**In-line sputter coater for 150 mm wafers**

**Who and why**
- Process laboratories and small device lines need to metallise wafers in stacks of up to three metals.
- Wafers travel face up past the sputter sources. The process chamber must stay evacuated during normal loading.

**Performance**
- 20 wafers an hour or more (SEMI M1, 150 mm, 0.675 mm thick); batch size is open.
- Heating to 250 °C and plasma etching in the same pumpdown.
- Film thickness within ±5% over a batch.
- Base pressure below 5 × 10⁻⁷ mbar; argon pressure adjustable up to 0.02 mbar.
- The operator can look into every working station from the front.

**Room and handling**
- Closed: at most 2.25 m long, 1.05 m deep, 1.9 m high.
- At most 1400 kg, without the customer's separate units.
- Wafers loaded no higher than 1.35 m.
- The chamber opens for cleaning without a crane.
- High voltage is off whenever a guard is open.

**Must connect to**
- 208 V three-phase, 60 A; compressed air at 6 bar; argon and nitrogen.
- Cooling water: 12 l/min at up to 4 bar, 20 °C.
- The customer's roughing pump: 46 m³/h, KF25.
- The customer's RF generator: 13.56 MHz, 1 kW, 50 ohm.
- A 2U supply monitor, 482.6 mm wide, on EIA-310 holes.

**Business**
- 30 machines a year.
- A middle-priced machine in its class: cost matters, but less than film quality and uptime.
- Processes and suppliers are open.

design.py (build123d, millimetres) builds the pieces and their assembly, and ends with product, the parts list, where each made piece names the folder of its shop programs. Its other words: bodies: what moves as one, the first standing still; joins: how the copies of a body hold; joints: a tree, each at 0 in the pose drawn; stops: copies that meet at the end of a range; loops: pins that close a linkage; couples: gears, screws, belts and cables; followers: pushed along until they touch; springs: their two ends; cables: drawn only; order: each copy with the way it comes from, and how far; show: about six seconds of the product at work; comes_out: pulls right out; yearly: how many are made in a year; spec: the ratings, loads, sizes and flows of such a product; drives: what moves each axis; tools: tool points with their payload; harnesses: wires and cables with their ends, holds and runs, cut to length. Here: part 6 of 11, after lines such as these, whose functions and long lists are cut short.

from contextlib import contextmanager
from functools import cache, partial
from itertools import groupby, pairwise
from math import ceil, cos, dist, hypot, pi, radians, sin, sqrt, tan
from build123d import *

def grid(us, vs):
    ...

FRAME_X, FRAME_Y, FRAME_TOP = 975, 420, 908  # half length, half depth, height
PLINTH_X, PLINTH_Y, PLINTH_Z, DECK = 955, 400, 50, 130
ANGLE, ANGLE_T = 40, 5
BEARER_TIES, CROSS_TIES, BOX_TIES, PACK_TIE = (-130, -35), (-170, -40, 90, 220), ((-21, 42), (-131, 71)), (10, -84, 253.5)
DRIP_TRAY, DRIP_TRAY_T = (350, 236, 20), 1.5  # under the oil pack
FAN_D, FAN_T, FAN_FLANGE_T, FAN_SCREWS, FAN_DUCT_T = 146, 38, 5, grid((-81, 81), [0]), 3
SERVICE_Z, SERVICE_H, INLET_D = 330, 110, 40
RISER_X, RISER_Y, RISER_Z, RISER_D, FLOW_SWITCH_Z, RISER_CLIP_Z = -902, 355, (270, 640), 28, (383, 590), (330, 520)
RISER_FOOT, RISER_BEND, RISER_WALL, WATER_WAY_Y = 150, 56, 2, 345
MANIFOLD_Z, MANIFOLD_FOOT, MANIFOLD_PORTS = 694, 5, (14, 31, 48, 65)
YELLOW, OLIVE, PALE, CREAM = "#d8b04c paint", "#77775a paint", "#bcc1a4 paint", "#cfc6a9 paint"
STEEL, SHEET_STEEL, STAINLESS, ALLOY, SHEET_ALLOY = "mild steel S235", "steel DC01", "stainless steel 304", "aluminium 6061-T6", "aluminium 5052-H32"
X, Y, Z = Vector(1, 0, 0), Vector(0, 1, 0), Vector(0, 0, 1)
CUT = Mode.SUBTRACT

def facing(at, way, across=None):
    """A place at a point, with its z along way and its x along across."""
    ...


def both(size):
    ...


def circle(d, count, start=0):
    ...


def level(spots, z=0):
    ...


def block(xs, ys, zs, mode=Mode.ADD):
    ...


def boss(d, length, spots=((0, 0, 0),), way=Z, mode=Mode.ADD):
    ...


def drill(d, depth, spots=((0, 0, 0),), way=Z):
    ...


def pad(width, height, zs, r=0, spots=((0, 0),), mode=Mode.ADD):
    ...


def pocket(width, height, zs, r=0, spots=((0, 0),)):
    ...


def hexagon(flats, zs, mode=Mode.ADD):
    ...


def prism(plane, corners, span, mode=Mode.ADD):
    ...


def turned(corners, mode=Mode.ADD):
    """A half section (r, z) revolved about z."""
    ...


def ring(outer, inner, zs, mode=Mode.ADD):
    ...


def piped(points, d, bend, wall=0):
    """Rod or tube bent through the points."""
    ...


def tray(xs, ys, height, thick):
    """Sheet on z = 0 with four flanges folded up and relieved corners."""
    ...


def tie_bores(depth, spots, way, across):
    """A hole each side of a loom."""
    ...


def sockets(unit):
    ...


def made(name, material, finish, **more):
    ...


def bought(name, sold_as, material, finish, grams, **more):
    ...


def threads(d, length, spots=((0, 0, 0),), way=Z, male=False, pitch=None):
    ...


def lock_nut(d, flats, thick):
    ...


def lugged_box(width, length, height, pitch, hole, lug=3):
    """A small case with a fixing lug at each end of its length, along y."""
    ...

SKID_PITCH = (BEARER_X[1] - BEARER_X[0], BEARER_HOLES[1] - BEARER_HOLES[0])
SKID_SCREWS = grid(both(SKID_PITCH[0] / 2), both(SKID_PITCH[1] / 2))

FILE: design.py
def panel_coupling(bore):
    with BuildPart() as coupling:
        hexagon(32, (0, 8))
        boss(25.4, 40, [(0, 0, -20)])
        drill(bore, 40, [(0, 0, -20)])
    return coupling.part


@bought("Bulkhead", "bulkhead coupling 1-14", "brass", "brass", 130, threads=threads(25.4, 20, way=-Z, male=True, pitch=1.814))
def make_bulkhead():
    return panel_coupling(16)


@bought("Mains inlet", "jam-nut power receptacle M40 x 1.5, five pins, 80 A, 500 V, with cable clamp", "aluminium", "#4d5240 paint", 110,
        threads=threads(INLET_D, 24, way=-Z, male=True, pitch=1.5))
def make_mains_inlet():
    with BuildPart() as inlet:
        hexagon(45, (0, 6))
        boss(32, 20)
        boss(INLET_D, 24, way=-Z)
        drill(INLET_D - 7, 18, [(0, 0, -24)])
        boss(5.7, 14, level(circle(19, 5, 90), -6), -Z)
    return inlet.part


@bought("Inlet nut", "brass lock nut M40 x 1.5", "brass", "nickel", 24, threads=threads(INLET_D, 5, pitch=1.5))
def make_inlet_nut():
    return lock_nut(INLET_D, 46, 5)


@bought("Tube bulkhead", "bulkhead union 1-14 for 1/4 inch tube", "brass", "brass", 180, threads=threads(25.4, 20, way=-Z, male=True, pitch=1.814))
def make_tube_bulkhead():
    return panel_coupling(4.8)


def skid():
    pad(SKID_PITCH[0] + 24, SKID_PITCH[1] + 24, (0, 5), 6)
    drill(6.6, 5, level(SKID_SCREWS))


CORE_WINDOW, CORE_LIMBS, SELECTOR_AT, SELECTOR_PITCH = (45, 165), grid((-96, 0, 96), [0]), (0, 75, 209), 220
SELECTOR_SCREWS = [(u, *SELECTOR_AT[1:]) for u in both(SELECTOR_PITCH / 2)]
TERMINAL_BOX_TOP = DECK + 239
TRANSFORMER, POWER_PACK = "fan-cooled three-phase plate transformer 12 kVA, 208 to 520 V, with thermal switch and closed terminal box", "hydraulic power pack 208 V 550 W, 60 bar, 4 l/min, with relief valve, accumulator, pressure switch, three 24 V directional valves and flow controls"


@bought("Transformer core", TRANSFORMER, "steel", "#6d6f66 paint", 48000, threads=threads(5, 4, SELECTOR_SCREWS, -Z))
def make_transformer_core():
    with BuildPart() as core:
        skid()
        pocket(230, SKID_PITCH[1], (0, 5), 10)  # lets the fan's air in
        for zs in ((5, CORE_WINDOW[0]), (CORE_WINDOW[1], 205)):
            pad(280, 130, zs)
        pad(48, 130, CORE_WINDOW, spots=CORE_LIMBS)
        pad(290, 250, (205, 209), 4, [(0, -25)])  # terminal board
        pad(270, 110, (209, TERMINAL_BOX_TOP - DECK), 4, [(0, -65)])  # its drip-proof box
        drill(5, 4, SELECTOR_SCREWS, -Z)
        sockets("Transformer core")
    return core.part


@bought("Transformer coil", TRANSFORMER, "copper", "#b07a22 paint", 30000)
def make_transformer_coil():
    with BuildPart() as coil:
        pad(94, 200, CORE_WINDOW, 24, CORE_LIMBS)
        pad(4, 140, CORE_WINDOW, spots=grid(both(48), [0]))  # barriers between the phases
        pocket(48, 130, CORE_WINDOW, spots=CORE_LIMBS)
        pocket(56, 7, CORE_WINDOW, 2, grid([u for u, _ in CORE_LIMBS], (-88, -74, 74, 88)))  # cooling ducts
    return coil.part


@bought("Transformer fan", "axial fan 172 x 150 x 38, 24 V 18 W, 350 m3/h, with finger guard", "aluminium and plastics", "black paint", 650)
def make_transformer_fan():  # carries off the transformer's 360 W
    with BuildPart() as fan:
        pad(172, 24, (0, FAN_FLANGE_T), 5)
        boss(FAN_D + 4, FAN_T)
        drill(FAN_D, FAN_T)
        boss(56, FAN_T - 4, [(0, 0, 4)])
        with Locations(*[Rot(0, 0, 72 * k) * Pos(48, 0, 18) * Rot(30, 0, 0) for k in range(5)]):
            Box(44, 40, 1.5)
        for d in range(70, FAN_D, 16):
            ring(d + 2, d - 2, (FAN_T - 2, FAN_T))
        for size in ((FAN_D + 2, 3), (3, FAN_D + 2)):
            pad(*size, (FAN_T - 2, FAN_T))
        drill(4.5, FAN_FLANGE_T, level(FAN_SCREWS))
        sockets("Transformer fan")
    return fan.part


SELECTOR_GLANDS, SELECTOR_GLAND_H = (60, 0, -60, -88), 16  # three cathodes and the return


@bought("Target selector", "enclosed rectifier 1 kV 20 A with three selector relays 24 V, earthing contact and cable glands", "steel and electronics", "black paint", 1900)
def make_target_selector():
    with BuildPart() as case:
        lugged_box(70, 200, 90, SELECTOR_PITCH, 5.5)
        boss(20, SELECTOR_GLAND_H, level(grid([0], SELECTOR_GLANDS), 90))
        sockets("Target selector")
    return case.part


@made("Drip tray", SHEET_STEEL, "dark grey paint")
def make_drip_tray():
    length, width, height = DRIP_TRAY
    with BuildPart() as pan:  # its corners and bolts are sealed with oil-proof sealant
        tray(both(length / 2), both(width / 2), height, DRIP_TRAY_T)
        drill(6.6, DRIP_TRAY_T, level(SKID_SCREWS))
    return pan.part


@bought("Power pack", POWER_PACK, "steel", "dark grey paint", 28000)
def make_power_pack():  # with its oil
    with BuildPart() as pack:
        skid()
        pad(270, 180, (5, 155), 12)
        boss(125, 210, [(-60, 0, 155)])
        boss(50, 110, [(2, 62, 155)])  # the accumulator makes up for leakage while the lock stands vented
        block((30, 125), both(70), (155, 200))
        pad(90, 36, (200, 245), 3, grid([78], (-48, 0, 48)))
        pad(40, 4, (155, PACK_TIE[2] + 20), spots=[(PACK_TIE[0], PACK_TIE[1] + 2)])  # its cable bracket
        tie_bores(4, [PACK_TIE], Y, Z)
        sockets("Power pack")
    return pack.part


@made("Oil manifold", ALLOY, "#3f7f9c paint")
def make_oil_manifold():
    with BuildPart() as manifold:
        prism(Plane.YZ, [(0, -25), (MANIFOLD_FOOT, -25), (MANIFOLD_FOOT, -10), (84, -10), (84, 10), (MANIFOLD_FOOT, 10), (MANIFOLD_FOOT, 25), (0, 25)], both(11))
        drill(10, 20, level(grid([0], [v + 6 for v in MANIFOLD_PORTS]), -10))
        drill(5.5, MANIFOLD_FOOT, [(0, 0, k) for k in both(18)], Y)
    return manifold.part


@bought("Tube fitting", "brass compression fitting M10 x 1 for an 8 steel standpipe, 130 bar", "brass", "brass", 17, threads=threads(10, 8, way=-Z, male=True, pitch=1))
def make_tube_fitting():
    with BuildPart() as fitting:
        boss(10, 26, [(0, 0, -8)])
        hexagon(13, (0, 4))
        hexagon(13, (9, 18))
        drill(6, 26, [(0, 0, -8)])
    return fitting.part


@made("Water riser", "copper", "#6e5444 paint")
def make_water_riser():
    with BuildPart() as pipe:
        piped([(0, 0, RISER_Z[1] - RISER_Z[0]), (0, 0, 0), (RISER_FOOT, 0, 0)], RISER_D, RISER_BEND, RISER_WALL)
        drill(16, RISER_D, [(0, 0, z - RISER_Z[0]) for z in FLOW_SWITCH_Z], -Y)
    return pipe.part


@bought("Riser barb", "solder socket 28 with hose barb 16", "brass", "brass", 70)
def make_riser_barb():
    with BuildPart() as barb:
        turned([(RISER_D / 2, -15), (RISER_D / 2 + 2, -15), (RISER_D / 2 + 2, 4), (8, 8), (8, 24), (9, 24), (7.5, 32), (6.5, 32), (6.5, 0), (RISER_D / 2, 0)])
    return barb.part


@made("Riser bracket", STEEL, YELLOW)
def make_riser_bracket():
    with BuildPart() as bracket:
        x, y = ANGLE_T - FRAME_X - RISER_X, FRAME_Y - ANGLE_T - RISER_Y
        prism(Plane.XY, [(x, y), (x, y - 30), (-22, -6), (22, -6), (22, 22, 15), (x + 30, y)], (0, 5))
        drill(RISER_D + 0.1, 5)
        block(both(RISER_D / 2 + 0.05), (-6, 0), (0, 5), CUT)
    return bracket.part


FLOW_SWITCH = "paddle-wheel water flow switch 24 V, 2 to 20 l/min, with brass solder nipple"


@bought("Flow switch", FLOW_SWITCH, "brass", "#cfc8b4 plastic", 552)
def make_flow_switch():
    cover = flow_switch_cover()
    with BuildPart() as switch:
        block((-20, 20), (-137, -65), both(34))
        block((20, 55), (-133, -69), both(30))
        boss(16, 56, [(0, -10, 0)], -Y)
        boss(25, 30, [(0, -65, 0)], Y)
        boss(20, 16, [(0, -137, 0)], -Y)
        drill(11, 145, [(0, -10, 0)], -Y)
        add(facing((-20, -101, 0), -X) * cover)
        sockets("Flow switch")
    return switch.part


def flow_switch_cover():
    with BuildPart() as cover:
        pad(70, 66, (0, 4), 2)
        turned([(0, 4), (22, 4), (18, 8), (6, 8), (6, 11), (0, 11)])
        boss(6, 2, level(circle(56, 6), 4))
    return cover.part


@bought("Water valve", "brass solenoid bypass valve 24 V 8 W, solder end 28", "brass", "brass", 700)
def make_water_valve():
    with BuildPart() as valve:
        boss(40, 55, [(0, 0, -15)])
        pad(44, 44, (40, 85), 6)
        boss(20, 36, [(0, 0, 22)], X)
        drill(RISER_D + 0.1, 15, way=-Z)
        drill(12, 28)
        drill(10, 36, [(0, 0, 22)], X)
        sockets("Water valve")
    return valve.part


INLET_VALVE_LENGTH, INLET_VALVE_COIL = 80, 66


@bought("Inlet valve", "brass solenoid water valve 24 V 8 W, shut without current, bore 16, bulkhead shank 1-14", "brass", "brass", 780, threads=threads(25.4, 20, way=-Z, male=True, pitch=1.814))
def make_inlet_valve():  # shuts when a flow switch in the return drops out
    with BuildPart() as valve:
        boss(34, 66)
        boss(22, INLET_VALVE_LENGTH)
        boss(25.4, 20, way=-Z)
        boss(18, 30, [(0, 0, 42)], Y)
        block(both(18), (24, INLET_VALVE_COIL), (24, 60))
        drill(16, INLET_VALVE_LENGTH + 20, [(0, 0, -20)])
        sockets("Inlet valve")
    return valve.part


@bought("Air regulator", "brass air pressure regulator with switch, 6 bar", "brass", "#8a5a24 paint", 1100)
def make_air_regulator():
    with BuildPart() as regulator:
        lugged_box(84, 62, 22, 76, 5.5)
        pad(66, 50, (22, 88), 14)
        fillet(regulator.edges().group_by(Axis.Z)[-1], 6)
        boss(9, 5, [(0, 0, 88)])
        sockets("Air regulator")
    return regulator.part


@bought("Line filter", "mains filter 120 V 10 A", "steel", "zinc steel", 240)
def make_line_filter():
    with BuildPart() as case:
        lugged_box(64, 58, 28, 76, 5.5)
        sockets("Line filter")
    return case.part


REGULATOR_LUG_T = 5.6


@bought("Gas regulator", "argon regulator set with stop valve and gauge", "brass", "nickel", 1700)
def make_gas_regulator():
    with BuildPart() as regulator:
        lugged_box(30, 90, 40, 120, 5.5, REGULATOR_LUG_T)
        boss(22, 260, [(0, -150, 50)], Y)
        for y in (-100, 0):
            boss(50, 44, [(-22, y, 55)], X)
            boss(12, 30, [(22, y, 55)], X)
            boss(48, 10, [(52, y, 66)], X)
        boss(10, 30, [(0, -100, 75)])
        boss(42, 22, [(0, -89, 120)], -Y)
    return regulator.part


# ---------------------------------------------------------------- screws: (head diameter or flats, head height, key) by thread
HEADS = {
    "Cap screw": ("ISO4762", {3: (5.5, 3, 2.5), 4: (7, 4, 3), 5: (8.5, 5, 4), 6: (10, 6, 5), 8: (13, 8, 6), 10: (16, 10, 8)}),
    "Pan screw": ("ISO7045", {3: (5.6, 2.4, 0), 4: (8, 3.1, 0), 5: (9.5, 3.7, 0)}),
    "Button screw": ("ISO7380", {6: (10.5, 3.3, 4)}),
    "Hex bolt": ("ISO4017", {5: (8, 3.5, 0), 6: (10, 4, 0), 8: (13, 5.3, 0), 10: (16, 6.4, 0)}),
    "Set screw": ("ISO4026", {4: (0, 0, 2)}),
}


def make_screw(kind, d, length):
    head, height, socket = HEADS[kind][1][d]
    with BuildPart() as screw:
        boss(d, length, way=-Z)
        if kind == "Hex bolt":
            hexagon(head, (0, height))
        elif kind == "Cap screw":
            boss(head, height)
        elif head:
            turned([(0, 0), (head / 2, 0), (head / 2, height * (0.2 if socket else 0.45)), (head * 0.28, height), (0, height)])
        if socket:
            hexagon(socket, (height - d / 2.5, height), CUT)
        elif kind == "Pan screw":
            for a, b in ((d, d / 5), (d / 5, d)):
                pocket(a, b, (height / 2, height))
    return screw.part


# ================================================================ assembly, in the order of the work
PLACES, BODIES, JOINS, ORDER = {}, {"frame": []}, [], []
bench, riding = [ORDER], ["frame"]
HOME, HALF_TURN = Location(), Rot(0, 0, 180)


@contextmanager
def moving(body):
    riding.append(body)
    yield
    riding.pop()


@contextmanager
def group(name, way, travel, then=None):
    """What is built aside, and then goes in as one."""
    bench.append([])
    yield
    steps = bench.pop()
    bench[-1].append({"group": name, "steps": steps})
    step(["@" + name], way, travel, then)


def place(name, places, body=None):
    """Enters copies of a piece and gives their names."""
    known = PLACES.setdefault(name, [])
    first = len(known)
    known += [places] if isinstance(places, Location) else places
    names = [f"{name}-{k + 1}" for k in range(first, len(known))]
    BODIES.setdefault(body or riding[-1], []).extend(names)
    return names


def outward(at):
    return at.z_axis.direction


def spot(copy, *at):
    """Where a point of a piece lies in the machine."""
    name, _, k = copy.rpartition("-")
    return (PLACES[name][int(k) - 1] * Pos(*at)).position


def step(names, way, travel=60, then=None):
    """The way is told from the place outward; then is a second straight move."""
    course = {"path": [list(way * travel), list(then)]} if then else {"from": [round(k, 6) for k in way], "travel": travel}
    bench[-1].append({"put": names, **course})
    return names


def fit(name, places, way=None, travel=60, then=None, **joins):
    """One step; the copies come along their own z unless a way is given. weld=[...] and the like join them to others."""
    names = place(name, places)
    step(names, way or outward(PLACES[name][-1]), travel, then)
    for kind, others in joins.items():
        join(kind, names, others)
    return names


def join(kind, these, those):
    pairs = zip(these, those) if len(these) == len(those) else ((a, b) for a in these for b in those)
    JOINS.extend([a, b, kind] for a, b in pairs)
